Hand-over note after the visit.

The customer runs nuclear medicine scanners in hospitals, owns them and pays for every repair. They need a geared motor lead screw actuator to tilt the detector arm: 300 a year, for refits and spares.

**What it must do**
- Thrust, push and pull: 800 N working, 2,000 N in peaks of two seconds. Speed 7 mm/s.
- Cover pivot distances from 140 to 330 mm.
- Swing 13° either way at the frame. At the arm, turn from 30° toward the frame to 45° away from it, measured from square.
- About 20 full strokes a day for ten years, indoors at 15 to 35 °C.
- Hold the arm when power fails, and let staff wind it by hand.
- A worn-out part must not drop the arm.
- Play between frame and arm: 0.3 mm at most.

**Room:** 600 mm along the screw, 230 mm across, 100 mm along the pivots, in every position, cables apart. Mass up to 5 kg.

**Fixed by the scanner**
- Frame: a flat pad 31 mm from the line of thrust; all round the pad the frame lies 30 mm deeper. Four low-head M8 screws stand 28 and 49 mm from the pivot toward the arm, 17 mm either side of the middle.
- Arm: three 8 mm shoulder screws through 58 mm of grip, centred on the line of thrust. Two are 28 mm apart on a line 51 mm from the pivot; the third is midway, 42 mm from it. A 6 mm locating pin is pressed in 39.5 mm from the pivot, 13 mm off the middle.
- The scanner has 24 V, a reversing amplifier with an adjustable current limit, a position counter, a tilt sensor, limit switches and covers.
- Free leads: at least 250 mm for power, 450 mm for signals.

Technicians visit twice a year and want no other service. The customer expects to pay about 1,200 euros each, and won't fund tooling.

## Design

**What the arm asks for**

There are four load cases: 800 N while moving, 2,000 N for two seconds, the load standing without power, and the load on a worn-out nut. The load reverses, so each joint must carry both ways. Each pivot has two ends, which take 1,000 N each at the peak.

**Fitting the motor and holding the arm**

1. **The gearmotor lies beside the screw.**
   - In line, its 234 mm and the 442 mm from the block's back to the screw's tip make 676 mm, over the 600 allowed.
   - Above or below, its 57 mm on the bracket and strap's 64 make 121 mm, over the 100.
   - Beside, and 25 mm lower, the drive is 209 mm wide.

2. **The thread is single-start 5/8-10 Acme.**
   - Its slope is 2.54/(π × 14.6) = 0.055, or 3.2°, so it holds the load down to a friction of about 0.055.
   - A two-start thread would run back below about 0.107. PTFE grease keeps friction under 0.09, so that thread would hang on its brake alone.
   - Taken as fixed at one end and free at the other, the 13 mm root buckles at π² × 190,000 × 1,400/(4 × 341²) = 5.6 kN.
   - A rolled screw of stainless 303, end-machined by its maker, suits the price.

3. **The motor is a bought 70 W brushed gearmotor, 18:1.**
   - At a friction of 0.08 the thread is 40% efficient: 800 × 2.54/(2π × 0.40) = 0.81 N m.
   - With the drag of nut and bearings I estimate 0.9 N m, and 2.3 at the peak. The gearmotor gives 0.22 × 18 × 0.8 × 0.95 = 3.0 N m at the screw.
   - Speed is 3,000/18/60 × 2.54 = 7.06 mm/s.
   - Twenty strokes of 32 s a day make about 650 hours in ten years. That is modest for brushes, and a brushed motor keeps the price down.

4. **A toothed belt joins the shafts.**
   - Two equal gears over the 111.8 mm between shafts would each be 112 mm across, too high for the room.
   - The pulleys have 21 teeth and a 17 mm pitch radius, so the belt pulls 0.9/0.017 = 53 N, and 135 N at the peak.
   - I expect polyurethane with aramid cords to bear 66 N steadily and 180 N on ten teeth. Neoprene, at about 50, is too weak.
   - The amplifier is set to 3.5 A for two seconds, then 1.5 A, to protect the belt.

5. **The end plate slides to tension the belt.** Slots let it move 2 mm each way. A jack screw pushes against the block's side, and four screws then clamp the plate. A welded rib stiffens it between the belt's runs.

**Thrust without play**

6. **Two 7201 angular contact bearings sit back to back in the block.** They take thrust both ways, so none passes through the pulley or gearhead. Their two 21 mm spacers are ground as a pair to keep the preload.

7. **Both pivots cross the screw's axis on trunnions.** The thrust therefore doesn't bend the screw.
   - The trunnions are one piece with the block and the nut carrier. A separate 14 mm pin through the 15 mm carrier would leave 0.5 mm beside it.
   - In return, the strap and the clevis plates must come off.
   - Flanged bronze bushes see at most 1,000/(14 × 4.6) = 15.5 MPa.

8. **The nut is two acetal halves, screwed toward each other by a torsion spring.**
   - A single nut would add 0.09 mm of thread play when new, and more with wear.
   - A steel spacer between the halves carries a push. Thread friction and a rubber washer keep the second half from backing off.
   - Wound two turns, the spring nips the halves with an estimated 14 N.

9. **A bronze safety nut follows without load.** If the plastic threads strip, its flange catches a pull and its circlip a push. The gap is 0.7 mm each way and shows the wear at each visit.
   - At the screw's tip it meets a steel stop ring. The scanner's limit switches can't halt a hand crank, which without the ring could wind the nut off the screw and drop the arm.
   - A spring pin across the screw holds the ring, so nothing can unscrew. At a friction of 0.055 a crank turned with 10 N m pushes with at most 10,000/(0.40 + 0.42) = 12 kN, and the motor's 3.0 N m with 3.7. The 5 mm pin bears 17.5 kN in double shear.

**The tight end of the stroke**

10. **The pivots come no closer than 125 mm.**
    - With the clevis 33.5° toward the frame, its heel then clears the bracket's toe by √(74.9² + 28.6²) − 76.3 = 3.9 mm.
    - The nut group passes 0.7 mm above the M8 heads, so the bracket's floor stays at 6 mm.

**Materials for 5 kg and no tooling**

11. **Bracket, strap, block, carrier and clevis are 6061-T6.** The block has about 115 cm³: 0.31 kg, against 0.90 in steel. That difference alone is about all the slack there is under 5 kg.

12. **Nothing is cast or moulded specially for it.** At 300 a year, milling, turning and laser cutting need no tooling money.

**Leads**

13. Both cables run along the motor and under a tie, which takes any pull. The power lead then has 300 mm free and the signal lead 500. The acetal nut insulates the carrier from the screw, so an earth core goes to a bare spot face on the carrier.

**Making**

- Bracket, strap, block, carrier, clevis spacer: milled, tumbled, anodised.
- Clevis plates: laser-cut, bored. Their six fixing and pin holes are reamed together with the spacer's, and the three parts stay a numbered set.
- Bushes: turned phosphor bronze, reamed H7 after pressing.
- Spacers, rings, collar, inserts, guide sleeve: turned free-cutting steel; bearing spacers and shoulder ring ground, stop ring cross-drilled.
- End plate (S355), rib and tension angle (S235): laser-cut, the angle bent; welded, then zinc-plated.
- Nut halves: turned acetal, the main one also milled. Safety nut: milled and turned bronze.
- Torsion spring: coiled stainless. Friction washer: cut from NBR sheet.
- Bought: gearmotor, screw, bearings, pulleys, belt, fasteners, plugs.

**Assembly**

1. Press the lower bush and the dowels into the bracket.
2. Press the shoulder ring on the screw, add the front bearing, and pass the screw through the block.
3. Add spacers, rear bearing, retainer, collar and lock nut, holding the screw by the hexagon in its tip.
4. Lower the block into the bracket and fit the strap.
5. Fit plate and gearmotor. Slide both pulleys on with the belt round them, tension it, and clamp the plate.
6. Run on the nut with its spring wound, then the carrier with the safety nut. Bolt them together. Slip the stop ring on the tip and drive its pin through.
7. Close the clevis round the carrier, connect the leads, and grease the thread.

For service, pulleys and belt come off together (after the brake, once there is one), and the nut runs off the tip once the stop there is removed.

**Check against the brief**

- Thrust 800 and 2,000 N: met by calculation when greased, to be tested. A dry thread misses the peak. The belt's ratings need its maker's confirmation.
- Speed: met, 7.06 mm/s at rated motor speed.
- Pivot distance: met, 125 to 350 mm.
- Swing at the frame: met; at 13° the block clears the bracket by 0.8 mm. It almost touches at 15°.
- Turn at the arm: met; at 30° the clevis clears the spring by 2 mm, and at 45° away the stop ring by 1.9 mm.
- Holding without power: missed. The thread holds by friction alone, so grease that takes it below 0.055 could let the arm creep. Before release the screw itself must get a spring-applied brake with a hand release for winding; there it also holds if the belt breaks. With no friction at all it must hold 2,000 × 2.54/2π = 0.81 N m. Still to be worked out are a brake of that torque within the 0.5 kg and 87 mm of length left, its place beside the pulley and the crank's stub, and whether the scanner can switch 24 V for it. The model doesn't have this brake.
- Hand winding: a 6.5 mm stub with flats takes a crank; effort to be tested. But 10 N m would shear its 4 mm flats with 10,000/(0.235 × 6.5 × 4²) = 410 MPa, more than 303 bears: the stub must be thicker, or the crank must slip sooner.
- Worn nut: caught after about 1.2 mm at worst: 0.7 of gap, 0.3 from setting it in quarter turns and 0.2 of thread play; to be tested.
- Play: met when new, about 0.24 mm at worst: two pivots 0.11, arm screws 0.04, washer 0.02, strap dowels 0.07. That leaves 0.06 for wear in the bushes, which nothing takes up; their ten years' wear must be worked out.
- Room: met without the brake, 513 × 209 × 88 mm with the clevis at its furthest.
- Mass: about 4.5 kg without the brake, an estimate; to be weighed with it.
- Scanner's fixings: met; the foot lies 31 mm below the screw, its holes at 28 and 49 mm, 17 either side. The clevis grips 6 + 46 + 6 = 58 mm, with its holes as given, and the motor hangs 55 mm down where 61 are free. Leads: met, 300 and 500 mm.
- Ten years' duty and 15 to 35 °C: to be tested.
- Service: regreasing falls on the half-yearly visits and can't be skipped.
- Price: not costed; quotes must still be set against the 1,200 euros. The brushed motor, rolled screw, acetal nut and absence of tooling serve it.
- Other weak spots: the stop ring is meant for a steady push, not for a motor at speed, and the inner end has no stop, so the scanner's limit switches must brake the motor rather than let it coast. Whether they do is still to be asked. They can't halt a crank, which could drive the clevis into the bracket, so the inner end needs a stop of its own. A damaged clevis part means replacing its whole set.

design.py (build123d, millimetres) builds the pieces and their assembly, and ends with product, the parts list, where each made piece names the folder of its shop programs. Its other words: bodies: what moves as one, the first standing still; joins: how the copies of a body hold; joints: a tree, each at 0 in the pose drawn; couples: gears, screws, belts and cables; springs: their two ends; cables: drawn only; order: each copy with the way it comes from, and how far; show: about six seconds of the product at work; stands: false if it is held, hung or bolted down; mounted: what a wall, door or bench holds; part_of: the larger machine; in_place: wound, tied or threaded where it sits; carries: the load of its use; yearly: how many are made in a year; spec: the ratings, loads, sizes and flows of such a product; drives: what moves each axis; tools: tool points with their payload; unit: two parts of one bought reducer or screw; tolerances: datums, sizes and fits that matter, by piece. Part 1 of 3:

FILE: design.py
"""Tilt drive: a DC gearmotor turns a lead screw through a toothed belt; the screw's block and its nut swing on trunnions."""

import math

from build123d import *


# X runs along the screw from the base pivot; the pivots are upright. Round pieces are built along their own z.
AXIS_Z = 62  # height of the screw
BRACKET_TURN = 10  # the bracket against the screw, as drawn
CLEVIS_TURN = -32.5  # the clevis against the square to the screw, as drawn
PIVOT_SPAN = 180  # from the base pivot to the nut's pivot, as drawn
LEAD_IN = 0.5  # chamfer at seats and spigots
EDGE = 0.3  # chamfer at small holes and thin rings
PITCH = {3: 0.5, 4: 0.7, 5: 0.8}  # metric coarse threads
CLEAR = {4: 4.5, 5: 5.5, 8: 9}  # their clearance holes, ISO 273
DOWEL_PRESS = 0.02  # a dowel's hole is reamed so much under

# Pivots: trunnions in flanged bronze bushes
BASE_PIVOT_D, NUT_PIVOT_D = 15, 14
PIVOT_PLAY = 0.03  # comes off the trunnion, and is backlash at the clevis; each bush's bore is sized last, reamed H7 after pressing
PIVOT_WINDOW = 0.5  # the hole beyond the bush is so much wider than the pivot
BUSH_WALL, BUSH_L, BUSH_FLANGE_T, BUSH_FLANGE = 1.5, 4, 0.9, 3
BUSH_PRESS = 0.05
BUSH_SEAT_L = 4.5
CENTRE_D = 5  # centre holes in the block's trunnions

# Bracket and strap
BRACKET_L, BRACKET_W, BRACKET_H = 80, 80, 56
BRACKET_WALL, BRACKET_FLOOR, BRACKET_FILLET = 8, 6, 3
GUSSET_TOP, GUSSET_TOE = 42, 10  # heights of the slope's ends
FOOT_HOLES = [(x, y) for x in (28, 49) for y in (-17, 17)]  # for the host's low-head M8 screws, DIN 7984, which block and nut clear
STRAP_W, STRAP_T = 30, 8
STRAP_SCREWS = [(0, side * 35.25) for side in (-1, 1)]
STRAP_SCREW_L, STRAP_HEAD_D, STRAP_SINK_D, STRAP_TAP_L = 16, 8.4, 8.6, 11  # ISO 7046 M4
STRAP_DOWELS = [(x, side * (BRACKET_W - BRACKET_WALL) / 2) for x in (-9, 9) for side in (-1, 1)]
STRAP_DOWEL_D, STRAP_DOWEL_L, STRAP_DOWEL_IN = 4, 16, 8.5
STRAP_DOWEL_HOLE_L, STRAP_DOWEL_PLAY = 11, 0.07  # the strap lifts off its dowels by hand
BRACKET_BACK = -STRAP_W / 2
BRACKET_TOE = BRACKET_BACK + BRACKET_L
BRACKET_Z = -(BRACKET_H + BRACKET_FLOOR) / 2  # the foot, below the screw

# Bearing block
BLOCK_BACK, BLOCK_FRONT, BLOCK_W, BLOCK_H, BLOCK_CHAMFER = -49, 15, 54, 48, 3
BLOCK_TRUNNION_TOP, BLOCK_TRUNNION_BOTTOM = 32.5, -30.5
BLOCK_SCREWS = [(y, z) for y in (-22, 22) for z in (-17, 17)]
BLOCK_SCREW_L, BLOCK_TAP_L = 20, 15
BEARING_BORE, BEARING_D, BEARING_W = 12, 32, 10  # 7201
BEARING_SHAFT_SHOULDER, BEARING_BORE_SHOULDER = 18, 26
SHOULDER_X = 9  # the front bearing lies against the shoulder ring and the block here
SHOULDER_RING_BORE, SHOULDER_RING_PRESS = 12.5, 0.03  # the ring is pressed on up to the thread, and gives the bearing a full, square face
SPACER_L = 21  # between the bearings; both spacers are ground as a pair, so that the bearings keep their preload
SPACER_PLAY = 0.1
REAR_BEARING_X = SHOULDER_X - 2 * BEARING_W - SPACER_L
RETAINER_D, RETAINER_PITCH, RETAINER_THREAD_L, RETAINER_L = 35, 1.5, 7, 15.5  # seated, its thread ends 8.5 deep in the block
RETAINER_NOSE_D, RETAINER_BORE, RETAINER_RELIEF_L, RETAINER_CHAMFER = 31.6, 19, 2, 1
RETAINER_PIN_D, RETAINER_PIN_L, RETAINER_PINS = 3.5, 4, [(-13, 0), (13, 0)]  # for a pin spanner
RETAINER_TAP_L, RETAINER_DRILL_L = 13.5, 16  # less the tap's lead of three pitches, the thread is full for 9
LOCK_NUT_AF, LOCK_NUT_T, LOCK_NUT_RING_L, LOCK_NUT_PITCH = 19, 8, 4, 1.25  # DIN 985 M12x1.25, with its nylon ring; 10 N m clamp with 3 kN
LOCK_NUT_X = -48
COLLAR_L = REAR_BEARING_X - LOCK_NUT_X

# Belt: XL, 65 teeth, 3/8 inch wide, polyurethane with aramid cords, on two pulleys of 21 teeth
BELT_PITCH, BELT_TEETH, BELT_W, BELT_X = 5.08, 65, 9.5, -75.6
BELT_BACK, BELT_LAND = 0.8, 0.25  # outside and inside the pitch line
BELT_TOOTH_H, BELT_TOOTH_TIP, BELT_TOOTH_ROOT = 1.27, 1.37, 2.57
BELT_DROP = 13  # degrees by which the motor lies below the screw
PULLEY_TEETH, PULLEY_L, PULLEY_HUB_D, PULLEY_HUB_L = 21, 22.5, 24, 7.5
PULLEY_FLANGE_D, PULLEY_FLANGE_T, PULLEY_GROOVE_H = 40, 1.2, 1.6
PULLEY_FACE_X = -62.5  # the flanges that face the end plate
SET_SCREW_D = 3
PULLEY_R = PULLEY_TEETH * BELT_PITCH / math.tau
CENTRES = (BELT_TEETH - PULLEY_TEETH) / 2 * BELT_PITCH
MOTOR_Y, MOTOR_Z = CENTRES * math.cos(math.radians(BELT_DROP)), -CENTRES * math.sin(math.radians(BELT_DROP))
SHAFT_TURN = 90 - BELT_DROP - 7.5 * 360 / PULLEY_TEETH  # where the flats point when the grooves meet the belt's teeth

# Lead screw: 5/8-10 Acme, right hand, rolled and end-machined by its maker; it is longer than the shop's lathe
THREAD_D, THREAD_ROOT, LEAD, THREAD_ANGLE = 15.875, 13, 2.54, 29
THREAD_FLAT = 0.9  # floor of the groove in screw and plastic nuts: 0.09 of play lets each nut grow until it is 35 K warmer
THREAD_START, SCREW_TIP = BLOCK_FRONT, 393
TIP_SOCKET_AF, TIP_SOCKET_L = 8, 8  # a hexagon key in the tip holds the screw while the lock nut is tightened
STOP_X, STOP_SEAT_D = 375, 12.5  # the thread ends here, and a plain seat for the stop ring begins
STOP_RING_D, STOP_RING_L = 21, 10  # it keeps a hand crank from winding the nut off: 12 kN at most
STOP_PIN_D, STOP_PIN_L, STOP_PIN_WALL, STOP_PIN_SLOT = 5, 20, 1, 0.5  # ISO 8752, 17.5 kN in double shear; driven out for service
SEAT_D, SEAT_FLAT = 10, 4.5  # the pulley's seat, and its flat from the axis
STUB_D, STUB_AF, STUB_END, STUB_FLAT_L = 6.5, 4, -106.5, 17.5  # takes a hand crank
NUT_MINOR, NUT_MAJOR, THREAD_LEAD_IN = 13.4, 16.2, 1.8
THREAD_PLAY = 2 * THREAD_FLAT + (NUT_MAJOR - THREAD_ROOT) * math.tan(math.radians(THREAD_ANGLE / 2)) - LEAD

# End plate, drawn in (y, z) about the screw; the rib lies along the belt's middle line, the jack screw stands square on the block's side
PLATE_T, GUSSET_T = 5, 4
PLATE_OUTLINE = [(-32, -21), (-29, -24), (34, -24), (83, -51), (130, -51), (135, -46), (135, -4), (130, 1), (76, 1), (34, 24), (-29, 24), (-32, 21)]
PLATE_SHAFT_HOLE, PLATE_SLIDE = 28, 2  # the plate slides so far each way to tension the belt
CUT_PLAY = 0.3  # of a pilot or tenon in a cut hole
RIB_AT, RIB_L, RIB_TOP_L, RIB_H = 50, 54, 32, 9
RIB_TENON_L, RIB_TENON_H = 16, 4.5
ANGLE_AT, ANGLE_FOOT, ANGLE_H, ANGLE_W, ANGLE_R, ANGLE_CORNER = (50, -15.5), 28, 26.5, 26, 4, 3
JACK_H, JACK_OFFSET, JACK_L = 18.5, 2, 35  # a 4 mm ball-end key reaches its socket over the gearhead, tilted 23 degrees; it holds while the plate is clamped
WASHER_D, WASHER_T = 12, 1  # NF E 25-514 M5
PLATE_X = BLOCK_BACK - PLATE_T

# Anti-backlash nut: a torsion spring screws the take-up nut along the thread, against a steel spacer that stands on the main nut.
# The main nut carries a pull; a push goes through the spacer to the take-up nut, which its thread and a friction washer keep from backing off.
# The spacer spans all but 9 mm of the two threads, so that the pair, 20 K warmer, tightens by less than the washer gives.
CARRIER_T, CARRIER_W, CARRIER_H, CARRIER_TRUNNION = 15, 46, 44, 28.5  # the trunnions end 0.5 below the clevis's bolting faces
CARRIER_WEB_T, CARRIER_WEB_BORE = 6, 21  # the web lies between the safety nut and its circlip
NUT_BOLTS = [(y, z) for y in (-17, 17) for z in (-17, 17)]
NUT_BOLT_L, GUIDE_BOLT_L = 30, 35  # 1.6 N m, 2 kN each, on the ends of the inserts: no plastic is in the clamp
INSERT_HOLE, INSERT_PRESS, INSERT_KNURL_L, INSERT_EDGE = 6.45, 0.05, 7, 0.2  # steel inserts reach through the flange
INSERT_HEAD_D, INSERT_HEAD_T = 9, 1  # the heads bear on the flange's back: 6.5 MPa at the rated thrust, 16 at the peak
NUT_FLANGE_T, NUT_FLANGE_H, NUT_D, NUT_HUB_L = 13, 43.5, 38.5, 10
NUT_PILOT_D, NUT_PILOT_L, NUT_PLAY = 30, 4, 0.15
NUT_SHANK_L, NUT_THREAD_L = 17.5, 25  # the thread begins at the shank's end: 1.5 MPa at the rated thrust
NUT_RELIEF_D = NUT_MINOR + 2 * THREAD_LEAD_IN
NUT_SPACER_D, NUT_SPACER_L = 31.5, 35
NUT_SPACER_BORE, NUT_SPACER_PLAY, NUT_SPACER_CUP_D, NUT_SPACER_CUP_L = 24, 0.2, 29.5, 1.5  # both nuts' shanks enter the bore; the cup holds the washer
NUT_PIN_D, NUT_PIN_L, NUT_PIN_HOLE_L, NUT_PIN_PLAY = 2, 8, 4, 0.1  # keys the spacer to the main nut
TAKE_UP_COLLAR_L = 9.5
TAKE_UP_STEP_L, TAKE_UP_L, TAKE_UP_THREAD_L = 1.8, 26.5, 20  # the thread ends at the shank's end: 2 MPa at the rated thrust
RUBBER_T, RUBBER_SQUEEZE, RUBBER_PLAY = 0.5, 0.004, 0.1  # shut in on all sides: 0.02 thinner it fills its cup and gives no more; it seals nothing
SPRING_WIRE, SPRING_R, SPRING_COILS, SPRING_PITCH = 1.2, 18.7, 20, 1.6
SPRING_TANG_L, SPRING_TANG_R = 4, 2.4
SPRING_WIND = 720  # 105 N mm at 620 MPa: against thread (1 N mm a newton) and washer (6.7) it nips with 14 N; 0.1 of wear unwinds 14 degrees
SPRING_CURL_R, SPRING_CURL = 6, 35  # each end curls inward by so many degrees before its tang
TANG_HOLE_D, TANG_HOLE_L = 1.5, 5.5
FLANK_SHIFT = THREAD_PLAY / 2  # the spacer parts the two nuts, so that they lie on opposite flanks
SAFETY_D, SAFETY_T, SAFETY_FLAT = 30, 10, 1.2
SAFETY_GAP = 0.7  # each way; set in quarter turns (the flange fits either way up, either upper bolt takes the sleeve), and gauged for wear at each service
SAFETY_SPIGOT_D, CLIP_GROOVE_D, CLIP_GROOVE_W, CLIP_MARGIN = 20, 19, 1.3, 1.5  # for a circlip DIN 471 20 x 1.2
CLIP_T, CLIP_B, CLIP_LUG, CLIP_GAP, CLIP_HOLE = 1.2, 2.6, 4, 3.6, 2
FORK_SLOT, FORK_TURN = 11.5, 135
FORK_PRONG = [(23, 8.5), (25.5, 6.5)]  # along and across the fork
GUIDE_D, GUIDE_L = 10.5, 5.5
NUT_X = PIVOT_SPAN - CARRIER_T / 2
NUT_HUB_END = -NUT_FLANGE_T - NUT_HUB_L  # from the flange's face
NUT_L = NUT_SHANK_L - NUT_HUB_END
NUT_SHANK_D, TAKE_UP_STEP_D = NUT_SPACER_BORE - NUT_SPACER_PLAY, NUT_SPACER_CUP_D - NUT_SPACER_PLAY
NUT_PIN_R = (NUT_SPACER_BORE + NUT_SPACER_D) / 4
RUBBER_BORE, RUBBER_D = NUT_SHANK_D + RUBBER_PLAY, NUT_SPACER_CUP_D - RUBBER_PLAY
CARRIER_FACE_X = PIVOT_SPAN + CARRIER_T / 2
SAFETY_X = CARRIER_FACE_X + SAFETY_GAP
CLIP_GROOVE_AT = CARRIER_WEB_T + 2 * SAFETY_GAP  # along the spigot
SAFETY_SPIGOT_L = CLIP_GROOVE_AT + CLIP_GROOVE_W + CLIP_MARGIN
NUT_SPACER_X = NUT_X + NUT_HUB_END - NUT_SPACER_L
RUBBER_X = NUT_SPACER_X + NUT_SPACER_CUP_L - RUBBER_T + RUBBER_SQUEEZE
TAKE_UP_X = RUBBER_X - TAKE_UP_STEP_L - TAKE_UP_COLLAR_L
SPRING_X = (TAKE_UP_X + TAKE_UP_COLLAR_L + NUT_X + NUT_HUB_END - SPRING_COILS * SPRING_PITCH) / 2
FORK_REACH = math.hypot(*NUT_BOLTS[0])
CURL_COS, CURL_SIN = math.cos(math.radians(SPRING_CURL)), math.sin(math.radians(SPRING_CURL))
CURL_OUT, CURL_SIDE = SPRING_R - SPRING_CURL_R * (1 - CURL_COS), SPRING_CURL_R * CURL_SIN
TANG_OUT, TANG_SIDE = CURL_OUT - SPRING_TANG_R * CURL_SIN, CURL_SIDE + SPRING_TANG_R * CURL_COS
TANG_REACH = SPRING_TANG_R + SPRING_TANG_L  # beyond the coils

# Clevis, drawn about its pivot
CLEVIS_T, CLEVIS_GAP, CLEVIS_R = 6, 46, 18.5
CLEVIS_CORNERS = [(18, -60.5), (26, -51.5)]
CLEVIS_SPACER_CORNERS = [(17.5, -60), (24, -52.5), (17, -34.5)]
CLEVIS_BOLTS = [(-14, -51), (14, -51), (0, -42)]
CLEVIS_BOLT_D = 8  # H7, for the host's shoulder screws, ISO 7379 8 x M6, which take the thrust in shear: 75 MPa at the peak
CLEVIS_DOWELS = [(-13, -39.5), (0, -54.5)]
CLEVIS_PIN_HOLES = [*CLEVIS_DOWELS, (13, -39.5)]  # the third stays open, for the host's locating pin
CLEVIS_DOWEL_D, CLEVIS_DOWEL_L, CLEVIS_DOWEL_IN = 6, 16, 11.5  # one from each end of a hole in the spacer

# Gearmotor; z runs from the mounting face to the rear
GEAR_D, GEAR_PILOT_D, GEAR_PILOT_L, GEAR_TAP_L = 51, 32, 3, 10
GEAR_BOLTS = [(20, 0), (0, 20), (-20, 0), (0, -20)]  # PCD 40
GEAR_BOLT_L = 12
OUTPUT_D, OUTPUT_L, OUTPUT_FLAT = 12, 26, 5
RING_Z, ADAPTER_Z, SHIELD_Z, CAN_Z, BRUSH_HOUSING_Z, COVER_Z, MOTOR_END = 23, 57.5, 86, 96, 176, 209, 234
ADAPTER_D, ADAPTER_AF, ADAPTER_CONE, ADAPTER_FLANGE_T, ADAPTER_SCREW_R = 54.5, 44, 5.5, 5.5, 25
MOTOR_D, CAN_BORE, SHIELD_D, MOTOR_TURN = 57, 51, 56, 6
HOUSING_CORNER_D, BRUSH_Z, HOLDER_D, HOLDER_TOP, CAP_D, CAP_TOP = 64, 188, 17.5, 31, 14.5, 36.5
COVER_D, COVER_WALL, COVER_FILLET = 52, 1.5, 3
GROMMET_D, GROMMET_TILT = 10, 50
MODULE, RING_TEETH, GEAR_BACKLASH = 0.7, 60, 0.1  # 6:1 and 3:1 in one ring
FIRST_SUN, SECOND_SUN, PLANETS = 12, 30, 3
FIRST_Z, SECOND_Z, PLANET_W, CARRIER_DISC_T, PLANET_PIN_D = 45.5, 29.5, 10, 5, 5
OUTPUT_BEARING, OUTPUT_BEARINGS_Z = (12, 28, 8), (0, 14)  # 6001
ROTOR_BEARING, ROTOR_BEARINGS_Z = (8, 22, 7), (88, 200)  # 608
ARMATURE_D, ARMATURE_Z, ARMATURE_L, ARMATURE_SLOTS, AIR_GAP, END_TURNS = 38, 111, 50, 12, 0.5, 10
COMMUTATOR_D, COMMUTATOR_L, TIE_ROD_R = 20, 16, 22
BRUSH_W, BRUSH_T, BRUSH_L = 8, 5, 12
ENCODER_D, ENCODER_DISC_D, ENCODER_DISC_Z = 40, 26, 217
FIRST_PLANET, SECOND_PLANET = (RING_TEETH - FIRST_SUN) // 2, (RING_TEETH - SECOND_SUN) // 2
FIRST_RATIO, SECOND_RATIO = 1 + RING_TEETH / FIRST_SUN, 1 + RING_TEETH / SECOND_SUN
FIRST_ORBIT, SECOND_ORBIT = MODULE * (FIRST_SUN + FIRST_PLANET) / 2, MODULE * (SECOND_SUN + SECOND_PLANET) / 2

# Harness
CABLE_D, CORE_D, SLEEVE_D, SLEEVE_WALL = 5.5, 2.2, 4, 0.4
TIE_X, TIE_TURN = 82, -40
TIED_CABLES = (10, 24)  # power and signal cable pass under the tie, which takes a pull on their free leads
EARTH_AT, EARTH_SEAT_D, EARTH_SEAT_L = (-8.5, -17.5), 8.2, 0.3  # the earth screw's own thread and spot face on the carrier, both masked in anodising
EARTH_SCREW_L, EARTH_TAP_L = 10, 10
TERMINAL_T, TERMINAL_BEND, TERMINAL_ROOT, TERMINAL_END, TERMINAL_TURN = 0.8, 65, 5, 13.5, -10
POWER_PLUG, SIGNAL_PLUG = (27, 20.5, 8), (42, 31, 15)  # length, width, height
POWER_PLUG_AT, SIGNAL_PLUG_AT = (164, 161), (116, 146)  # where the cables enter
POWER_PLUG_TURN, SIGNAL_PLUG_TURN = -70, 180

UP = (Align.CENTER, Align.CENTER, Align.MIN)
DOWN = (Align.CENTER, Align.CENTER, Align.MAX)


def half_section(points):
    """Half the section of a round piece, from (radius, z) corners."""
    with BuildSketch(Plane.XZ) as section:
        Polygon(*points, align=None)
    return section.sketch


def ring_section(bore, outside, length, edge=EDGE):
    """Half the section of a ring that stands on z = 0, with its edges broken."""
    with BuildSketch(Plane.XZ) as section:
        with Locations((bore / 2, 0)):
            Rectangle((outside - bore) / 2, length, align=Align.MIN)
        if edge:
            chamfer(section.vertices(), edge)
    return section.sketch


def chamfered_hole(d, depth, edge=EDGE):
    """The room of a hole that goes down from z = 0, with a lead-in at its mouth."""
    with BuildPart() as hole:
        revolve(half_section([(0, 0), (0, -depth), (d / 2, -depth), (d / 2, -edge), (d / 2 + edge, 0)]), Axis.Z)
    return hole.part


def through_hole(d, length, edge=EDGE):
    """The room of a hole from z = 0 to length, with a lead-in at each end."""
    r = d / 2
    with BuildPart() as hole:
        revolve(half_section([(0, 0), (r + edge, 0), (r, edge), (r, length - edge), (r + edge, length), (0, length)]), Axis.Z)
    return hole.part


def tapped_hole(d, depth):
    """The room of a blind thread that goes down from z = 0; it is drilled three pitches deeper."""
    with BuildPart() as hole:
        Cylinder(d / 2, depth, align=DOWN)
        Cylinder((d - PITCH[d]) / 2, depth + 3 * PITCH[d], align=DOWN)
    return hole.part


def bush_seat(pivot, thickness):
    """The room of a pivot in a plate whose inner face is z = 0: the bush's seat, then the trunnion's window."""
    seat, window = pivot / 2 + BUSH_WALL, (pivot + PIVOT_WINDOW) / 2
    with BuildPart() as room:
        revolve(half_section([(0, 0), (seat + LEAD_IN, 0), (seat, LEAD_IN), (seat, BUSH_SEAT_L), (window, BUSH_SEAT_L),
                              (window, thickness - EDGE), (window + EDGE, thickness), (0, thickness)]), Axis.Z)
    return room.part


def trunnion(pivot, length):
    """A trunnion that stands on z = 0, with its lead-in."""
    with BuildPart() as pin:
        Cylinder((pivot - PIVOT_PLAY) / 2, length, align=UP)
        chamfer(pin.edges().sort_by(Axis.Z)[-1], LEAD_IN)
    return pin.part


def acme_groove(floor, mouth, flat):
    """One turn of an Acme groove, from the floor's diameter to beyond the mouth's."""
    r0, r1 = floor / 2, mouth / 2 + math.copysign(0.3, mouth - floor)
    half = flat / 2 + abs(r1 - r0) * math.tan(math.radians(THREAD_ANGLE / 2))
    with BuildPart() as groove:
        with BuildLine() as path:
            Helix(LEAD, LEAD, r0)
        sweep(half_section([(r0, -flat / 2), (r1, -half), (r1, half), (r0, flat / 2)]), path.line, is_frenet=True)
    return groove.part


def nut_turns(x, turn, start, length):
    """Where the turns of a nut's groove begin, so that the nut, placed at x and turned so, runs on the screw as drawn."""
    crest = THREAD_START + LEAD / 2 + LEAD * (turn - SHAFT_TURN) / 360 - x
    first = start - 2 * LEAD + (crest - start) % LEAD
    return [(0, 0, first + k * LEAD) for k in range(math.ceil(length / LEAD) + 3)]


def tangent_point(radius, corner):
    """Where a line from the corner touches a circle about the origin, anticlockwise of the corner."""
    angle = math.atan2(corner[1], corner[0]) + math.acos(radius / math.hypot(*corner))
    return radius * math.cos(angle), radius * math.sin(angle)


def along_belt(distance):
    """The (y, z) of a point on the belt's middle line."""
    return distance * MOTOR_Y / CENTRES, distance * MOTOR_Z / CENTRES


# ---------------------------------------------------------------- base pivot


def make_bracket():
    channel = BRACKET_W - 2 * BRACKET_WALL
    with BuildPart() as bracket:
        with BuildSketch(Plane.XZ) as side:
            Polygon((BRACKET_BACK, 0), (BRACKET_TOE, 0), (BRACKET_TOE, GUSSET_TOE), (STRAP_W / 2, GUSSET_TOP),
                    (STRAP_W / 2, BRACKET_H), (BRACKET_BACK, BRACKET_H), align=None)
            fillet(side.vertices().sort_by_distance((STRAP_W / 2, GUSSET_TOP))[0], BRACKET_FILLET)
        extrude(amount=BRACKET_W / 2, both=True)
        with BuildSketch(Plane.YZ):
            with Locations((0, BRACKET_FLOOR)):
                RectangleRounded(channel, 2 * BRACKET_H, BRACKET_FILLET, align=(Align.CENTER, Align.MIN))
        extrude(amount=BRACKET_L, both=True, mode=Mode.SUBTRACT)
        with Locations(Location((0, 0, BRACKET_FLOOR), (180, 0, 0))):
            add(bush_seat(BASE_PIVOT_D, BRACKET_FLOOR), mode=Mode.SUBTRACT)
        with Locations(*FOOT_HOLES):
            add(through_hole(CLEAR[8], BRACKET_FLOOR), mode=Mode.SUBTRACT)
        with Locations((0, 0, BRACKET_H)):
            with Locations(*STRAP_SCREWS):
                add(tapped_hole(4, STRAP_TAP_L), mode=Mode.SUBTRACT)
            with Locations(*STRAP_DOWELS):
                add(chamfered_hole(STRAP_DOWEL_D - DOWEL_PRESS, STRAP_DOWEL_HOLE_L), mode=Mode.SUBTRACT)
    return bracket.part


def make_strap():
    with BuildPart() as strap:
        Box(STRAP_W, BRACKET_W, STRAP_T, align=UP)
        add(bush_seat(BASE_PIVOT_D, STRAP_T), mode=Mode.SUBTRACT)
        with Locations(*STRAP_DOWELS):
            add(through_hole(STRAP_DOWEL_D + STRAP_DOWEL_PLAY, STRAP_T), mode=Mode.SUBTRACT)
        with Locations(*[(x, y, STRAP_T) for x, y in STRAP_SCREWS]):
            CounterSinkHole(CLEAR[4] / 2, STRAP_SINK_D / 2, counter_sink_angle=90)
    return strap.part


def bush_section(pivot):
    """A flanged bush: the flange lies below z = 0, the shank above."""
    bore, shank = pivot / 2, pivot / 2 + BUSH_WALL + BUSH_PRESS / 2
    flange = pivot / 2 + BUSH_FLANGE
    return [(bore + EDGE, -BUSH_FLANGE_T), (flange, -BUSH_FLANGE_T), (flange, 0), (shank, 0), (shank, BUSH_L - EDGE),
            (shank - EDGE, BUSH_L), (bore, BUSH_L), (bore, EDGE - BUSH_FLANGE_T)]


def make_base_bush():
    with BuildPart() as bush:
        revolve(half_section(bush_section(BASE_PIVOT_D)), Axis.Z)
    return bush.part


def make_bearing_block():
    length = BLOCK_FRONT - BLOCK_BACK
    back = Plane((BLOCK_BACK, 0, 0), x_dir=(0, 1, 0), z_dir=(-1, 0, 0))
    with BuildPart() as block:
        with BuildSketch(Plane.YZ.offset(BLOCK_BACK)) as section:
            Rectangle(BLOCK_W, BLOCK_H)
            chamfer(section.vertices(), BLOCK_CHAMFER)
        extrude(amount=length)
        with Locations((0, 0, BLOCK_H / 2)):
            add(trunnion(BASE_PIVOT_D, BLOCK_TRUNNION_TOP - BLOCK_H / 2))
        with Locations(Location((0, 0, -BLOCK_H / 2), (180, 0, 0))):
            add(trunnion(BASE_PIVOT_D, -BLOCK_TRUNNION_BOTTOM - BLOCK_H / 2))
        with Locations((0, 0, BLOCK_TRUNNION_TOP), Location((0, 0, BLOCK_TRUNNION_BOTTOM), (180, 0, 0))):
            Cone(0, CENTRE_D / 2, CENTRE_D / 2, align=DOWN, mode=Mode.SUBTRACT)
        with Locations(back):
            Hole(BEARING_BORE_SHOULDER / 2, length)
            Hole(BEARING_D / 2, SHOULDER_X - BLOCK_BACK)  # one seat for both 7201 bearings, 32 H7
            core = (RETAINER_D - RETAINER_PITCH) / 2
            Hole(core, RETAINER_DRILL_L)
            with Locations((0, 0, -RETAINER_DRILL_L)):  # the seat's lead-in
                Cone(BEARING_D / 2, core, core - BEARING_D / 2, align=DOWN, mode=Mode.SUBTRACT)
            Hole(RETAINER_D / 2, RETAINER_TAP_L)
            with Locations(*BLOCK_SCREWS):
                add(tapped_hole(5, BLOCK_TAP_L), mode=Mode.SUBTRACT)
    return block.part


# ---------------------------------------------------------------- screw and its bearings

INNER_SPACER = (BEARING_BORE + SPACER_PLAY, BEARING_SHAFT_SHOULDER, SPACER_L)  # bore, outside, length
OUTER_SPACER = (BEARING_BORE_SHOULDER, BEARING_D - SPACER_PLAY, SPACER_L)
COLLAR = (BEARING_BORE + SPACER_PLAY, BEARING_SHAFT_SHOULDER, COLLAR_L)
SHOULDER_RING = (SHOULDER_RING_BORE, BEARING_SHAFT_SHOULDER, THREAD_START - SHOULDER_X)


def make_shoulder_ring():
    with BuildPart() as ring:
        revolve(ring_section(*SHOULDER_RING), Axis.Z)
    return ring.part


def make_inner_spacer():
    with BuildPart() as spacer:
        revolve(ring_section(*INNER_SPACER), Axis.Z)
    return spacer.part


def make_outer_spacer():
    with BuildPart() as spacer:
        revolve(ring_section(*OUTER_SPACER), Axis.Z)
    return spacer.part


def make_collar():
    with BuildPart() as collar:
        revolve(ring_section(*COLLAR), Axis.Z)
    return collar.part


def make_retainer():
    """Its nose, at z = 0, bears on the rear bearing's outer ring."""
    thread, nose, relief, bore = RETAINER_D / 2, RETAINER_NOSE_D / 2, BEARING_BORE_SHOULDER / 2, RETAINER_BORE / 2
    start, run = RETAINER_THREAD_L - RETAINER_L, RETAINER_CHAMFER
    with BuildPart() as retainer:
        revolve(half_section([(relief, 0), (nose - EDGE, 0), (nose, -EDGE), (nose, start), (thread - run, start), (thread, start - run),
                              (thread, run - RETAINER_L), (thread - run, -RETAINER_L), (bore, -RETAINER_L),
                              (bore, -RETAINER_RELIEF_L), (relief, -RETAINER_RELIEF_L)]), Axis.Z)
        with Locations(*[(x, y, -RETAINER_L) for x, y in RETAINER_PINS]):
            Hole(RETAINER_PIN_D / 2, RETAINER_PIN_L)
    return retainer.part


def make_bearing_inner_ring():
    with BuildPart() as ring:
        revolve(ring_section(BEARING_BORE, BEARING_SHAFT_SHOULDER + 0.4, BEARING_W), Axis.Z)
    return ring.part


def make_bearing_outer_ring():
    """One solid with its balls and the two seals, which lie below the ring's faces"""
    with BuildPart() as ring:
        revolve(ring_section(BEARING_BORE_SHOULDER, BEARING_D, BEARING_W), Axis.Z)
        with BuildSketch(Plane.XY.offset(LEAD_IN)):
            Circle(BEARING_BORE_SHOULDER / 2)
            Circle(BEARING_SHAFT_SHOULDER / 2 + 0.3, mode=Mode.SUBTRACT)
        extrude(amount=BEARING_W - 2 * LEAD_IN)
    return ring.part


STOP_RING = (STOP_SEAT_D + SPACER_PLAY, STOP_RING_D, STOP_RING_L)  # bore, outside, length


def make_stop_ring():
    with BuildPart() as ring:
        revolve(ring_section(*STOP_RING), Axis.Z)
        with Locations((0, 0, STOP_RING_L / 2)):
            Cylinder((STOP_PIN_D - DOWEL_PRESS) / 2, 2 * STOP_RING_D, rotation=(0, 90, 0), mode=Mode.SUBTRACT)
    return ring.part


def make_lead_screw():
    stub, seat, journal, major, stop_seat = STUB_D / 2, SEAT_D / 2, BEARING_BORE / 2, THREAD_D / 2, STOP_SEAT_D / 2
    hub, ring_seat = PULLEY_FACE_X - PULLEY_L, (SHOULDER_RING_BORE + SHOULDER_RING_PRESS) / 2
    with BuildPart() as screw:
        revolve(half_section([
            (0, STUB_END), (stub - LEAD_IN, STUB_END), (stub, STUB_END + LEAD_IN), (stub, hub),
            (seat - LEAD_IN, hub), (seat, hub + LEAD_IN), (seat, PULLEY_FACE_X),
            (journal - LEAD_IN, PULLEY_FACE_X), (journal, PULLEY_FACE_X + LEAD_IN), (journal, SHOULDER_X + EDGE),
            (ring_seat, SHOULDER_X + EDGE + LEAD_IN), (ring_seat, THREAD_START), (major, THREAD_START),
            (major, STOP_X - 1), (stop_seat, STOP_X), (stop_seat, SCREW_TIP - LEAD_IN), (stop_seat - LEAD_IN, SCREW_TIP), (0, SCREW_TIP)]), Axis.Z)
        with Locations((0, 0, STOP_X + STOP_RING_L / 2)):
            Cylinder((STOP_PIN_D - DOWEL_PRESS) / 2, 2 * STOP_SEAT_D, rotation=(0, 90, 0), mode=Mode.SUBTRACT)
        with BuildSketch(Plane.XY.offset(SCREW_TIP)):
            RegularPolygon(TIP_SOCKET_AF / 2, 6, major_radius=False)
        extrude(amount=-TIP_SOCKET_L, mode=Mode.SUBTRACT)
        with Locations(*[(side * (STUB_AF + STUB_D) / 2, 0, STUB_END) for side in (-1, 1)]):
            Box(STUB_D, STUB_D, STUB_FLAT_L, align=UP, mode=Mode.SUBTRACT)
        with Locations((SEAT_FLAT + seat, 0, hub)):
            Box(SEAT_D, SEAT_D, PULLEY_HUB_L, align=UP, mode=Mode.SUBTRACT)
        turns = math.ceil((STOP_X - THREAD_START) / LEAD) + 1
        with Locations(*[(0, 0, THREAD_START + k * LEAD) for k in range(-2, turns)]):
            add(acme_groove(THREAD_ROOT, THREAD_D, THREAD_FLAT), mode=Mode.SUBTRACT)
    return screw.part


# ---------------------------------------------------------------- end plate and belt


def make_end_plate():
    with BuildPart() as plate:
        with BuildSketch():
            Polygon(*PLATE_OUTLINE, align=None)
            Circle(PLATE_SHAFT_HOLE / 2, mode=Mode.SUBTRACT)
            with Locations(*BLOCK_SCREWS):
                SlotCenterToCenter(2 * PLATE_SLIDE, CLEAR[5], rotation=-BELT_DROP, mode=Mode.SUBTRACT)
            with Locations(along_belt(RIB_AT)):
                Rectangle(RIB_TENON_L + CUT_PLAY, GUSSET_T + CUT_PLAY, rotation=-BELT_DROP, mode=Mode.SUBTRACT)
            with Locations((MOTOR_Y, MOTOR_Z)):
                Circle((GEAR_PILOT_D + CUT_PLAY) / 2, mode=Mode.SUBTRACT)
                with Locations(*GEAR_BOLTS):
                    Circle(CLEAR[5] / 2, mode=Mode.SUBTRACT)
        extrude(amount=PLATE_T)
    return plate.part


RIB_OUTLINE = [(RIB_TENON_L / 2, -RIB_TENON_H), (RIB_TENON_L / 2, 0), (RIB_L / 2, 0), (RIB_L / 2, 1), (RIB_TOP_L / 2, RIB_H)]
RIB_OUTLINE += [(-x, y) for x, y in reversed(RIB_OUTLINE)]


def make_rib():
    with BuildPart() as rib:
        with BuildSketch():
            Polygon(*RIB_OUTLINE, align=None)
        extrude(amount=GUSSET_T)
    return rib.part


def make_tension_angle():
    """Its foot lies on z = 0 and points along +x; the upright leg carries the jack screw."""
    with BuildPart() as angle:
        with BuildSketch(Plane.XZ) as side:
            Polygon((0, 0), (ANGLE_FOOT, 0), (ANGLE_FOOT, GUSSET_T), (GUSSET_T, GUSSET_T), (GUSSET_T, ANGLE_H), (0, ANGLE_H), align=None)
            fillet(side.vertices().sort_by_distance((GUSSET_T, GUSSET_T))[0], ANGLE_R)
            fillet(side.vertices().sort_by_distance((0, 0))[0], ANGLE_R + GUSSET_T)
        extrude(amount=ANGLE_W / 2, both=True)
        chamfer(angle.edges().filter_by(Axis.X).group_by(Axis.Z)[-1], ANGLE_CORNER)
        with Locations(Plane.YZ * Location((JACK_OFFSET, JACK_H))):
            Hole(5 / 2, GUSSET_T)  # M5
    return angle.part


def pulley(bore, flipped):
    """An XL pulley. The hub's end lies on z = 0; the body lies above it, or below if flipped."""
    way = -1 if flipped else 1
    outside = PULLEY_R - BELT_LAND
    root = outside - PULLEY_GROOVE_H
    face = (PULLEY_HUB_L + PULLEY_FLANGE_T, PULLEY_L - PULLEY_FLANGE_T)
    rim, hub, flare = PULLEY_FLANGE_D / 2, PULLEY_HUB_D / 2, PULLEY_FLANGE_T / 2
    with BuildSketch() as groove:
        Polygon((root, -BELT_TOOTH_TIP / 2), (PULLEY_R, -BELT_TOOTH_ROOT / 2 - EDGE), (PULLEY_R, BELT_TOOTH_ROOT / 2 + EDGE), (root, BELT_TOOTH_TIP / 2), align=None)
    with BuildPart() as wheel:
        revolve(half_section([(r, way * z) for r, z in [
            (bore / 2 + LEAD_IN, 0), (hub - LEAD_IN, 0), (hub, LEAD_IN), (hub, PULLEY_HUB_L), (rim, PULLEY_HUB_L), (rim, face[0] - flare),
            (outside, face[0]), (outside, face[1]), (rim, face[1] + flare), (rim, PULLEY_L), (bore / 2, PULLEY_L), (bore / 2, LEAD_IN)]]), Axis.Z)
        with BuildSketch(Plane.XY.offset(way * face[0])):
            with PolarLocations(0, PULLEY_TEETH):
                add(groove.sketch)
        extrude(amount=way * (face[1] - face[0]), mode=Mode.SUBTRACT)
        for direction in ((1, 0, 0), (0, 1, 0)):  # the set screws' threads
            with Locations(Plane((0, 0, way * PULLEY_HUB_L / 2), z_dir=direction)):
                Cylinder(SET_SCREW_D / 2, PULLEY_HUB_D, align=UP, mode=Mode.SUBTRACT)
    return wheel.part


def make_screw_pulley():
    return pulley(SEAT_D, flipped=False)


def make_motor_pulley():
    return pulley(OUTPUT_D, flipped=True)


def belt_point(s, out):
    """The point that lies s along the belt's pitch line, clockwise from the top of the screw's pulley, and so far outside it."""
    half = CENTRES + math.pi * PULLEY_R
    if s >= half:
        x, y = belt_point(s - half, out)
        return CENTRES - x, -y
    turn = max(s - CENTRES, 0) / PULLEY_R
    return min(s, CENTRES) + (PULLEY_R + out) * math.sin(turn), (PULLEY_R + out) * math.cos(turn)


def make_belt():
    tooth = [(-BELT_TOOTH_ROOT / 2, 0), (-BELT_TOOTH_TIP / 2, BELT_TOOTH_H), (BELT_TOOTH_TIP / 2, BELT_TOOTH_H), (BELT_TOOTH_ROOT / 2, 0)]
    with BuildPart() as belt:
        with BuildSketch():
            with Locations((CENTRES / 2, 0)):
                SlotCenterToCenter(CENTRES, 2 * (PULLEY_R + BELT_BACK))
            Polygon(*[belt_point((k + 0.5) * BELT_PITCH + s, -BELT_LAND - h) for k in range(BELT_TEETH) for s, h in tooth][::-1], align=None, mode=Mode.SUBTRACT)
        extrude(amount=BELT_W)
    return belt.part


# ---------------------------------------------------------------- nut

MAIN_NUT_TURNS = nut_turns(NUT_X - FLANK_SHIFT, 0, -NUT_L, NUT_THREAD_L)
TAKE_UP_TURNS = nut_turns(TAKE_UP_X + FLANK_SHIFT, 0, TAKE_UP_L - TAKE_UP_THREAD_L, TAKE_UP_THREAD_L)
SAFETY_TURNS = nut_turns(SAFETY_X, FORK_TURN, -SAFETY_SPIGOT_L, SAFETY_SPIGOT_L + SAFETY_T)


def make_main_nut():
    """The flange's face lies on z = 0, the pilot above it, hub and shank below."""
    minor, mouth, pilot = NUT_MINOR / 2, NUT_RELIEF_D / 2, (NUT_PILOT_D - NUT_PLAY) / 2
    hub, shank, thread_end = NUT_D / 2, NUT_SHANK_D / 2, NUT_THREAD_L - NUT_L
    with BuildPart() as nut:
        Box(CARRIER_W, NUT_FLANGE_H, NUT_FLANGE_T, align=DOWN)
        Cylinder(shank, NUT_FLANGE_T, align=DOWN, mode=Mode.SUBTRACT)
        revolve(half_section([
            (mouth, NUT_PILOT_L), (mouth, thread_end), (minor, thread_end - THREAD_LEAD_IN), (minor, THREAD_LEAD_IN - NUT_L), (mouth, -NUT_L),
            (shank - LEAD_IN, -NUT_L), (shank, LEAD_IN - NUT_L), (shank, NUT_HUB_END), (hub, NUT_HUB_END), (hub, 0),
            (pilot, 0), (pilot, NUT_PILOT_L - LEAD_IN), (pilot - LEAD_IN, NUT_PILOT_L)]), Axis.Z)
        with Locations(*NUT_BOLTS):
            Hole(INSERT_HOLE / 2, NUT_FLANGE_T)
        with Locations((TANG_SIDE, -TANG_OUT, NUT_HUB_END)):
            Hole(TANG_HOLE_D / 2, TANG_HOLE_L)
        with Locations((0, NUT_PIN_R, NUT_HUB_END)):
            Hole((NUT_PIN_D + NUT_PIN_PLAY) / 2, NUT_PIN_HOLE_L + LEAD_IN)
        with Locations(*MAIN_NUT_TURNS):
            add(acme_groove(NUT_MAJOR, NUT_MINOR, THREAD_FLAT), mode=Mode.SUBTRACT)
    return nut.part


def make_flange_insert():
    """Its head lies below z = 0; the shank is knurled, and as long as the flange is thick. It is tapped M4 through."""
    head, shank, bore = INSERT_HEAD_D / 2, (INSERT_HOLE + INSERT_PRESS) / 2, 4 / 2
    with BuildPart() as insert:
        revolve(half_section([(bore, -INSERT_HEAD_T), (head, -INSERT_HEAD_T), (head, 0), (shank, 0), (shank, NUT_FLANGE_T - INSERT_EDGE),
                              (shank - INSERT_EDGE, NUT_FLANGE_T), (bore, NUT_FLANGE_T)]), Axis.Z)
    return insert.part


def make_nut_spacer():
    """The cup for the friction washer opens at z = 0; the other end stands on the main nut's hub."""
    outside, bore, cup = NUT_SPACER_D / 2, NUT_SPACER_BORE / 2, NUT_SPACER_CUP_D / 2
    with BuildPart() as spacer:
        revolve(half_section([
            (cup + EDGE, 0), (outside - EDGE, 0), (outside, EDGE), (outside, NUT_SPACER_L - EDGE), (outside - EDGE, NUT_SPACER_L),
            (bore + EDGE, NUT_SPACER_L), (bore, NUT_SPACER_L - EDGE), (bore, NUT_SPACER_CUP_L), (cup, NUT_SPACER_CUP_L), (cup, EDGE)]), Axis.Z)
        with Locations((0, NUT_PIN_R, NUT_SPACER_L)):
            Hole((NUT_PIN_D - DOWEL_PRESS) / 2, NUT_PIN_HOLE_L + 1)
    return spacer.part


def make_take_up_nut():
    """The collar stands on z = 0; the step shuts the spacer's cup, and the shank turns in its bore."""
    minor, mouth, shank, thread_start = NUT_MINOR / 2, NUT_RELIEF_D / 2, NUT_SHANK_D / 2, TAKE_UP_L - TAKE_UP_THREAD_L
    collar, step, step_end = NUT_D / 2, TAKE_UP_STEP_D / 2, TAKE_UP_COLLAR_L + TAKE_UP_STEP_L
    with BuildPart() as nut:
        revolve(half_section([
            (minor, thread_start + THREAD_LEAD_IN), (mouth, thread_start), (mouth, 0), (collar - EDGE, 0), (collar, EDGE), (collar, TAKE_UP_COLLAR_L),
            (step, TAKE_UP_COLLAR_L), (step, step_end), (shank, step_end), (shank, TAKE_UP_L - LEAD_IN), (shank - LEAD_IN, TAKE_UP_L),
            (mouth, TAKE_UP_L), (minor, TAKE_UP_L - THREAD_LEAD_IN)]), Axis.Z)
        with Locations((-TANG_SIDE, -TANG_OUT, TAKE_UP_COLLAR_L)):
            Hole(TANG_HOLE_D / 2, TANG_HOLE_L)
        with Locations(*TAKE_UP_TURNS):
            add(acme_groove(NUT_MAJOR, NUT_MINOR, THREAD_FLAT), mode=Mode.SUBTRACT)
    return nut.part


def make_friction_washer():
    with BuildPart() as washer:
        revolve(ring_section(RUBBER_BORE, RUBBER_D, RUBBER_T, 0), Axis.Z)
    return washer.part


def make_torsion_spring():
    """The coils begin at z = 0; a tang points along the axis at each end."""
    with BuildPart() as spring:
        with BuildLine() as path:
            coils = [Helix(SPRING_PITCH, SPRING_PITCH, SPRING_R, center=(0, 0, k * SPRING_PITCH)) for k in range(SPRING_COILS)]
            for end, way, heading in ((coils[0] @ 0, -1, -(coils[0] % 0)), (coils[-1] @ 1, 1, coils[-1] % 1)):
                curl = TangentArc(end, (CURL_OUT, way * CURL_SIDE, end.Z), tangent=heading)
                knee = TangentArc(curl @ 1, (TANG_OUT, way * TANG_SIDE, end.Z + way * SPRING_TANG_R), tangent=curl % 1)
                Line(knee @ 1, knee @ 1 + (knee % 1) * SPRING_TANG_L)
        with BuildSketch(Plane((SPRING_R, 0, 0), z_dir=coils[0] % 0)):
            Circle(SPRING_WIRE / 2)
        sweep(path=path.wire(), is_frenet=True)
    return spring.part


def make_nut_carrier():
    with BuildPart() as carrier:
        Box(CARRIER_T, CARRIER_W, CARRIER_H)
        with Locations(Location((0, 0, CARRIER_H / 2)), Location((0, 0, -CARRIER_H / 2), (180, 0, 0))):
            add(trunnion(NUT_PIVOT_D, CARRIER_TRUNNION - CARRIER_H / 2))
        with Locations(Plane((-CARRIER_T / 2, 0, 0), x_dir=(0, 1, 0), z_dir=(-1, 0, 0))):
            add(chamfered_hole(NUT_PILOT_D, CARRIER_T - CARRIER_WEB_T, LEAD_IN), mode=Mode.SUBTRACT)
            with Locations(*NUT_BOLTS):
                Hole(CLEAR[4] / 2, CARRIER_T)
        with Locations(Plane.YZ.offset(CARRIER_T / 2)):
            add(chamfered_hole(CARRIER_WEB_BORE, CARRIER_T, LEAD_IN), mode=Mode.SUBTRACT)
            with Locations(EARTH_AT):
                Hole(EARTH_SEAT_D / 2, EARTH_SEAT_L)
                add(tapped_hole(4, EARTH_TAP_L), mode=Mode.SUBTRACT)
    return carrier.part


FORK_SIDE = [(FORK_PRONG[-1][0], FORK_SLOT / 2), *FORK_PRONG[::-1], tangent_point(SAFETY_D / 2, FORK_PRONG[0])]


def make_safety_nut():
    """It follows the carrier without load. If the plastic threads strip, its face catches a pull and its circlip a push. The fork points along +x."""
    with BuildPart() as nut:
        with BuildSketch():
            Circle(SAFETY_D / 2)
            Polygon(*FORK_SIDE, *[(x, -y) for x, y in reversed(FORK_SIDE)], align=None)
            with Locations((FORK_REACH + FORK_SLOT / 2, 0)):
                SlotCenterToCenter(FORK_SLOT, FORK_SLOT, mode=Mode.SUBTRACT)
        extrude(amount=SAFETY_T)
        Cylinder(SAFETY_SPIGOT_D / 2, SAFETY_SPIGOT_L, align=DOWN)
        chamfer(nut.edges().sort_by(Axis.Z)[0], EDGE)
        with BuildSketch(Plane.XY.offset(-CLIP_GROOVE_AT)):
            Circle(SAFETY_SPIGOT_D / 2)
            Circle(CLIP_GROOVE_D / 2, mode=Mode.SUBTRACT)
        extrude(amount=-CLIP_GROOVE_W, mode=Mode.SUBTRACT)
        with Locations((0, 0, -SAFETY_SPIGOT_L)):
            add(through_hole(NUT_MINOR, SAFETY_SPIGOT_L + SAFETY_T, THREAD_LEAD_IN), mode=Mode.SUBTRACT)
        with Locations(*SAFETY_TURNS):
            add(acme_groove(NUT_MAJOR, NUT_MINOR, SAFETY_FLAT), mode=Mode.SUBTRACT)
    return nut.part


GUIDE = (CLEAR[4], GUIDE_D, GUIDE_L)  # bore, outside, length

def make_guide_sleeve():
    with BuildPart() as sleeve:
        revolve(ring_section(*GUIDE), Axis.Z)
    return sleeve.part


# ---------------------------------------------------------------- clevis


CLEVIS_SIDE = [*CLEVIS_CORNERS, tangent_point(CLEVIS_R, CLEVIS_CORNERS[-1])]


def make_clevis_plate():
    """Its inner face lies on z = 0."""
    with BuildPart() as plate:
        with BuildSketch():
            Circle(CLEVIS_R)
            Polygon(*CLEVIS_SIDE, *[(-x, y) for x, y in reversed(CLEVIS_SIDE)], align=None)
        extrude(amount=CLEVIS_T)
        add(bush_seat(NUT_PIVOT_D, CLEVIS_T), mode=Mode.SUBTRACT)
        with Locations(*CLEVIS_BOLTS):
            add(through_hole(CLEVIS_BOLT_D, CLEVIS_T), mode=Mode.SUBTRACT)
        with Locations(*CLEVIS_PIN_HOLES):
            add(through_hole(CLEVIS_DOWEL_D - DOWEL_PRESS, CLEVIS_T), mode=Mode.SUBTRACT)
    return plate.part


CLEVIS_SPACER_OUTLINE = CLEVIS_SPACER_CORNERS + [(-x, y) for x, y in reversed(CLEVIS_SPACER_CORNERS)]


def make_clevis_spacer():
    with BuildPart() as spacer:
        with BuildSketch():
            Polygon(*CLEVIS_SPACER_OUTLINE, align=None)
        extrude(amount=CLEVIS_GAP)
        with Locations(*CLEVIS_BOLTS):
            add(through_hole(CLEVIS_BOLT_D, CLEVIS_GAP), mode=Mode.SUBTRACT)
        with Locations(*CLEVIS_PIN_HOLES):
            add(through_hole(CLEVIS_DOWEL_D - DOWEL_PRESS, CLEVIS_GAP), mode=Mode.SUBTRACT)
    return spacer.part


def make_clevis_bush():
    with BuildPart() as bush:
        revolve(half_section(bush_section(NUT_PIVOT_D)), Axis.Z)
    return bush.part


# ---------------------------------------------------------------- gearmotor, bought as one unit


def gear_outline(teeth, internal=False, turn=0):
    """Involute stub teeth of 20 degrees with a tooth along +x; internal gives the room inside a ring."""
    pitch = MODULE * teeth / 2
    base = pitch * math.cos(math.radians(20))
    tip, root = (pitch + MODULE, pitch - 0.7 * MODULE) if internal else (pitch + 0.8 * MODULE, pitch - MODULE)
    thickness = math.pi * MODULE / 2 + (GEAR_BACKLASH if internal else -GEAR_BACKLASH) / 2

    def involute(r):
        angle = math.acos(min(base / r, 1))
        return math.tan(angle) - angle

    def flank(tooth, side, r):
        angle = math.radians(turn) + tooth * math.tau / teeth + side * (thickness / 2 / pitch + involute(pitch) - involute(r))
        return r * math.cos(angle), r * math.sin(angle)

    with BuildSketch() as outline:
        with BuildLine():
            for k in range(teeth):
                ThreePointArc(*[flank(k, -1, r) for r in (root, pitch, tip)])
                Line(flank(k, -1, tip), flank(k, 1, tip))
                ThreePointArc(*[flank(k, 1, r) for r in (tip, pitch, root)])
                Line(flank(k, 1, root), flank(k + 1, -1, root))
        make_face()
    return outline.sketch


def make_gearhead_flange():
    outside = OUTPUT_BEARING[1]
    with BuildPart() as flange:
        Cylinder(GEAR_D / 2, RING_Z, align=UP)
        chamfer(flange.edges().filter_by(GeomType.CIRCLE), EDGE)
        Cylinder(GEAR_PILOT_D / 2, GEAR_PILOT_L, align=DOWN)
        chamfer(flange.edges().sort_by(Axis.Z)[0], LEAD_IN)
        Hole(OUTPUT_D / 2 + 1, RING_Z)
        Cylinder(outside / 2, RING_Z, align=UP, mode=Mode.SUBTRACT)
        with Locations(*GEAR_BOLTS):
            Cylinder(5 / 2, GEAR_TAP_L, align=UP, mode=Mode.SUBTRACT)
    return flange.part


def sealed_bearing(bore, outside, width):
    """Outer ring, balls and seals of a bearing inside the gearmotor; its inner ring is drawn with its shaft"""
    with BuildPart() as bearing:
        revolve(ring_section(bore + 4.1, outside, width), Axis.Z)
    return bearing.part


def make_gearhead_bearing():
    return sealed_bearing(*OUTPUT_BEARING)


def make_gearhead_ring():
    with BuildPart() as ring:
        with Locations((0, 0, RING_Z)):
            Cylinder(GEAR_D / 2, ADAPTER_Z - RING_Z, align=UP)
        chamfer(ring.edges().filter_by(GeomType.CIRCLE), EDGE)
        extrude(gear_outline(RING_TEETH, internal=True), ADAPTER_Z, mode=Mode.SUBTRACT)
    return ring.part


def planet_carrier(z, orbit):
    """The disc and pins that carry the planets which begin at z."""
    with BuildPart() as carrier:
        with Locations((0, 0, z - LEAD_IN)):
            Cylinder(orbit + PLANET_PIN_D / 2 + 1, CARRIER_DISC_T, align=DOWN)
            with PolarLocations(orbit, PLANETS):
                Cylinder(PLANET_PIN_D / 2, PLANET_W + LEAD_IN, align=UP)
    return carrier.part


def make_output_shaft():
    with BuildPart() as shaft:
        with Locations((0, 0, -OUTPUT_L)):
            Cylinder(OUTPUT_D / 2, OUTPUT_L + SECOND_Z - CARRIER_DISC_T, align=UP)
        chamfer(shaft.edges().sort_by(Axis.Z)[0], LEAD_IN)
        with Locations((OUTPUT_FLAT + OUTPUT_D / 2, 0, -GEAR_PILOT_L - 2)):
            Box(OUTPUT_D, OUTPUT_D, OUTPUT_L, align=DOWN, mode=Mode.SUBTRACT)
        with Locations(*[(0, 0, z + LEAD_IN) for z in OUTPUT_BEARINGS_Z]):
            Cylinder(OUTPUT_D / 2 + 2, OUTPUT_BEARING[2] - 2 * LEAD_IN, align=UP)
        add(planet_carrier(SECOND_Z, SECOND_ORBIT))
    return shaft.part


def make_first_carrier():
    """The first stage's carrier is one piece with the second stage's sun."""
    with BuildPart() as carrier:
        with BuildSketch(Plane.XY.offset(SECOND_Z)):
            add(gear_outline(SECOND_SUN))
        extrude(amount=FIRST_Z - SECOND_Z - CARRIER_DISC_T)
        add(planet_carrier(FIRST_Z, FIRST_ORBIT))
    return carrier.part


def planet(teeth):
    with BuildPart() as wheel:
        extrude(gear_outline(teeth), PLANET_W)
        Hole(PLANET_PIN_D / 2 + 0.02, PLANET_W)
    return wheel.part


def make_first_planet():
    return planet(FIRST_PLANET)


def make_second_planet():
    return planet(SECOND_PLANET)


def make_adapter():
    body, flats = ADAPTER_D / 2, (ADAPTER_Z + ADAPTER_CONE, SHIELD_Z - ADAPTER_FLANGE_T)
    with BuildPart() as adapter:
        revolve(half_section([(6, ADAPTER_Z), (GEAR_D / 2, ADAPTER_Z), (body, flats[0]), (body, SHIELD_Z - EDGE), (body - EDGE, SHIELD_Z),
                              (15, SHIELD_Z), (15, flats[0]), (6, flats[0])]), Axis.Z)
        with BuildSketch(Plane.XY.offset(flats[0])):  # four flats give room for the motor's screws
            with PolarLocations(ADAPTER_AF / 2 + 5, 4, 45):
                Rectangle(10, ADAPTER_D)
        extrude(amount=flats[1] - flats[0], mode=Mode.SUBTRACT)
        with BuildSketch(Plane.XY.offset(ADAPTER_Z)):  # open slots for the screws and their key
            with PolarLocations(ADAPTER_SCREW_R + 2, 4, 45):
                SlotCenterToCenter(4, 3.4)
        extrude(amount=SHIELD_Z - ADAPTER_Z, mode=Mode.SUBTRACT)
    return adapter.part


def make_motor_shield():
    outside, width = ROTOR_BEARING[1:]
    with BuildPart() as shield:
        with Locations((0, 0, SHIELD_Z)):
            Cylinder(SHIELD_D / 2, CAN_Z - SHIELD_Z, align=UP)
            chamfer(shield.edges().filter_by(GeomType.CIRCLE), EDGE)
            Cylinder(CAN_BORE / 2, CAN_Z - SHIELD_Z + 2, align=UP)
            Hole(outside / 2 - 3, CAN_Z)
            with PolarLocations(ADAPTER_SCREW_R, 4, 45):
                Hole(3 / 2, 8)
        with Locations((0, 0, ROTOR_BEARINGS_Z[0])):
            Cylinder(outside / 2, 2 * width, align=UP, mode=Mode.SUBTRACT)
        with Locations((0, 0, CAN_Z)):
            with PolarLocations(TIE_ROD_R, 2, 90 + MOTOR_TURN):
                Hole(4 / 2, 6)
    return shield.part


def make_motor_bearing():
    return sealed_bearing(*ROTOR_BEARING)


def make_motor_can():
    with BuildPart() as can:
        with BuildSketch(Plane.XY.offset(CAN_Z)):
            Circle(MOTOR_D / 2)
            Circle(CAN_BORE / 2, mode=Mode.SUBTRACT)
        extrude(amount=BRUSH_HOUSING_Z - CAN_Z)
        chamfer(can.edges().filter_by(GeomType.CIRCLE).group_by(SortBy.RADIUS)[-1], LEAD_IN)
    return can.part


def make_magnet():
    inside, start, end = ARMATURE_D / 2 + AIR_GAP, ARMATURE_Z - 3, ARMATURE_Z + ARMATURE_L + 3
    with BuildPart() as magnet:
        revolve(half_section([(inside, start), (CAN_BORE / 2, start), (CAN_BORE / 2, end), (inside, end)]), Axis.Z, 130)
    return magnet.part


def make_tie_rod():
    with BuildPart() as rod:
        with Locations((TIE_ROD_R, 0, COVER_Z)):
            Cylinder(4 / 2, COVER_Z - CAN_Z + 5, align=DOWN)
            Cylinder(2.4, 3, align=UP)
    return rod.part


def armature_slots(play):
    """The slots that the windings fill."""
    with BuildSketch() as slots:
        with PolarLocations(0, ARMATURE_SLOTS):
            Polygon((9 + play, play - 1.2), (17 - play, play - 3.1), (17 - play, 3.1 - play), (9 + play, 1.2 - play), align=None)
    return slots.sketch


def make_armature():
    """Shaft, first sun and laminations."""
    shaft = ROTOR_BEARING[0] / 2
    with BuildPart() as armature:
        with BuildSketch(Plane.XY.offset(ARMATURE_Z)):
            Circle(ARMATURE_D / 2)
            add(armature_slots(0), mode=Mode.SUBTRACT)
            with PolarLocations(ARMATURE_D / 2 - 1, ARMATURE_SLOTS):
                Rectangle(3, 1.6, mode=Mode.SUBTRACT)
        extrude(amount=ARMATURE_L)
        with BuildSketch(Plane.XY.offset(FIRST_Z)):
            add(gear_outline(FIRST_SUN, turn=180 / FIRST_SUN))
        extrude(amount=PLANET_W + 1)
        with Locations((0, 0, FIRST_Z + PLANET_W + 1)):
            Cylinder(shaft, ENCODER_DISC_Z + 6 - FIRST_Z - PLANET_W - 1, align=UP)
        with Locations(*[(0, 0, z + LEAD_IN) for z in ROTOR_BEARINGS_Z]):
            Cylinder(shaft + 2, ROTOR_BEARING[2] - 2 * LEAD_IN, align=UP)
    return armature.part
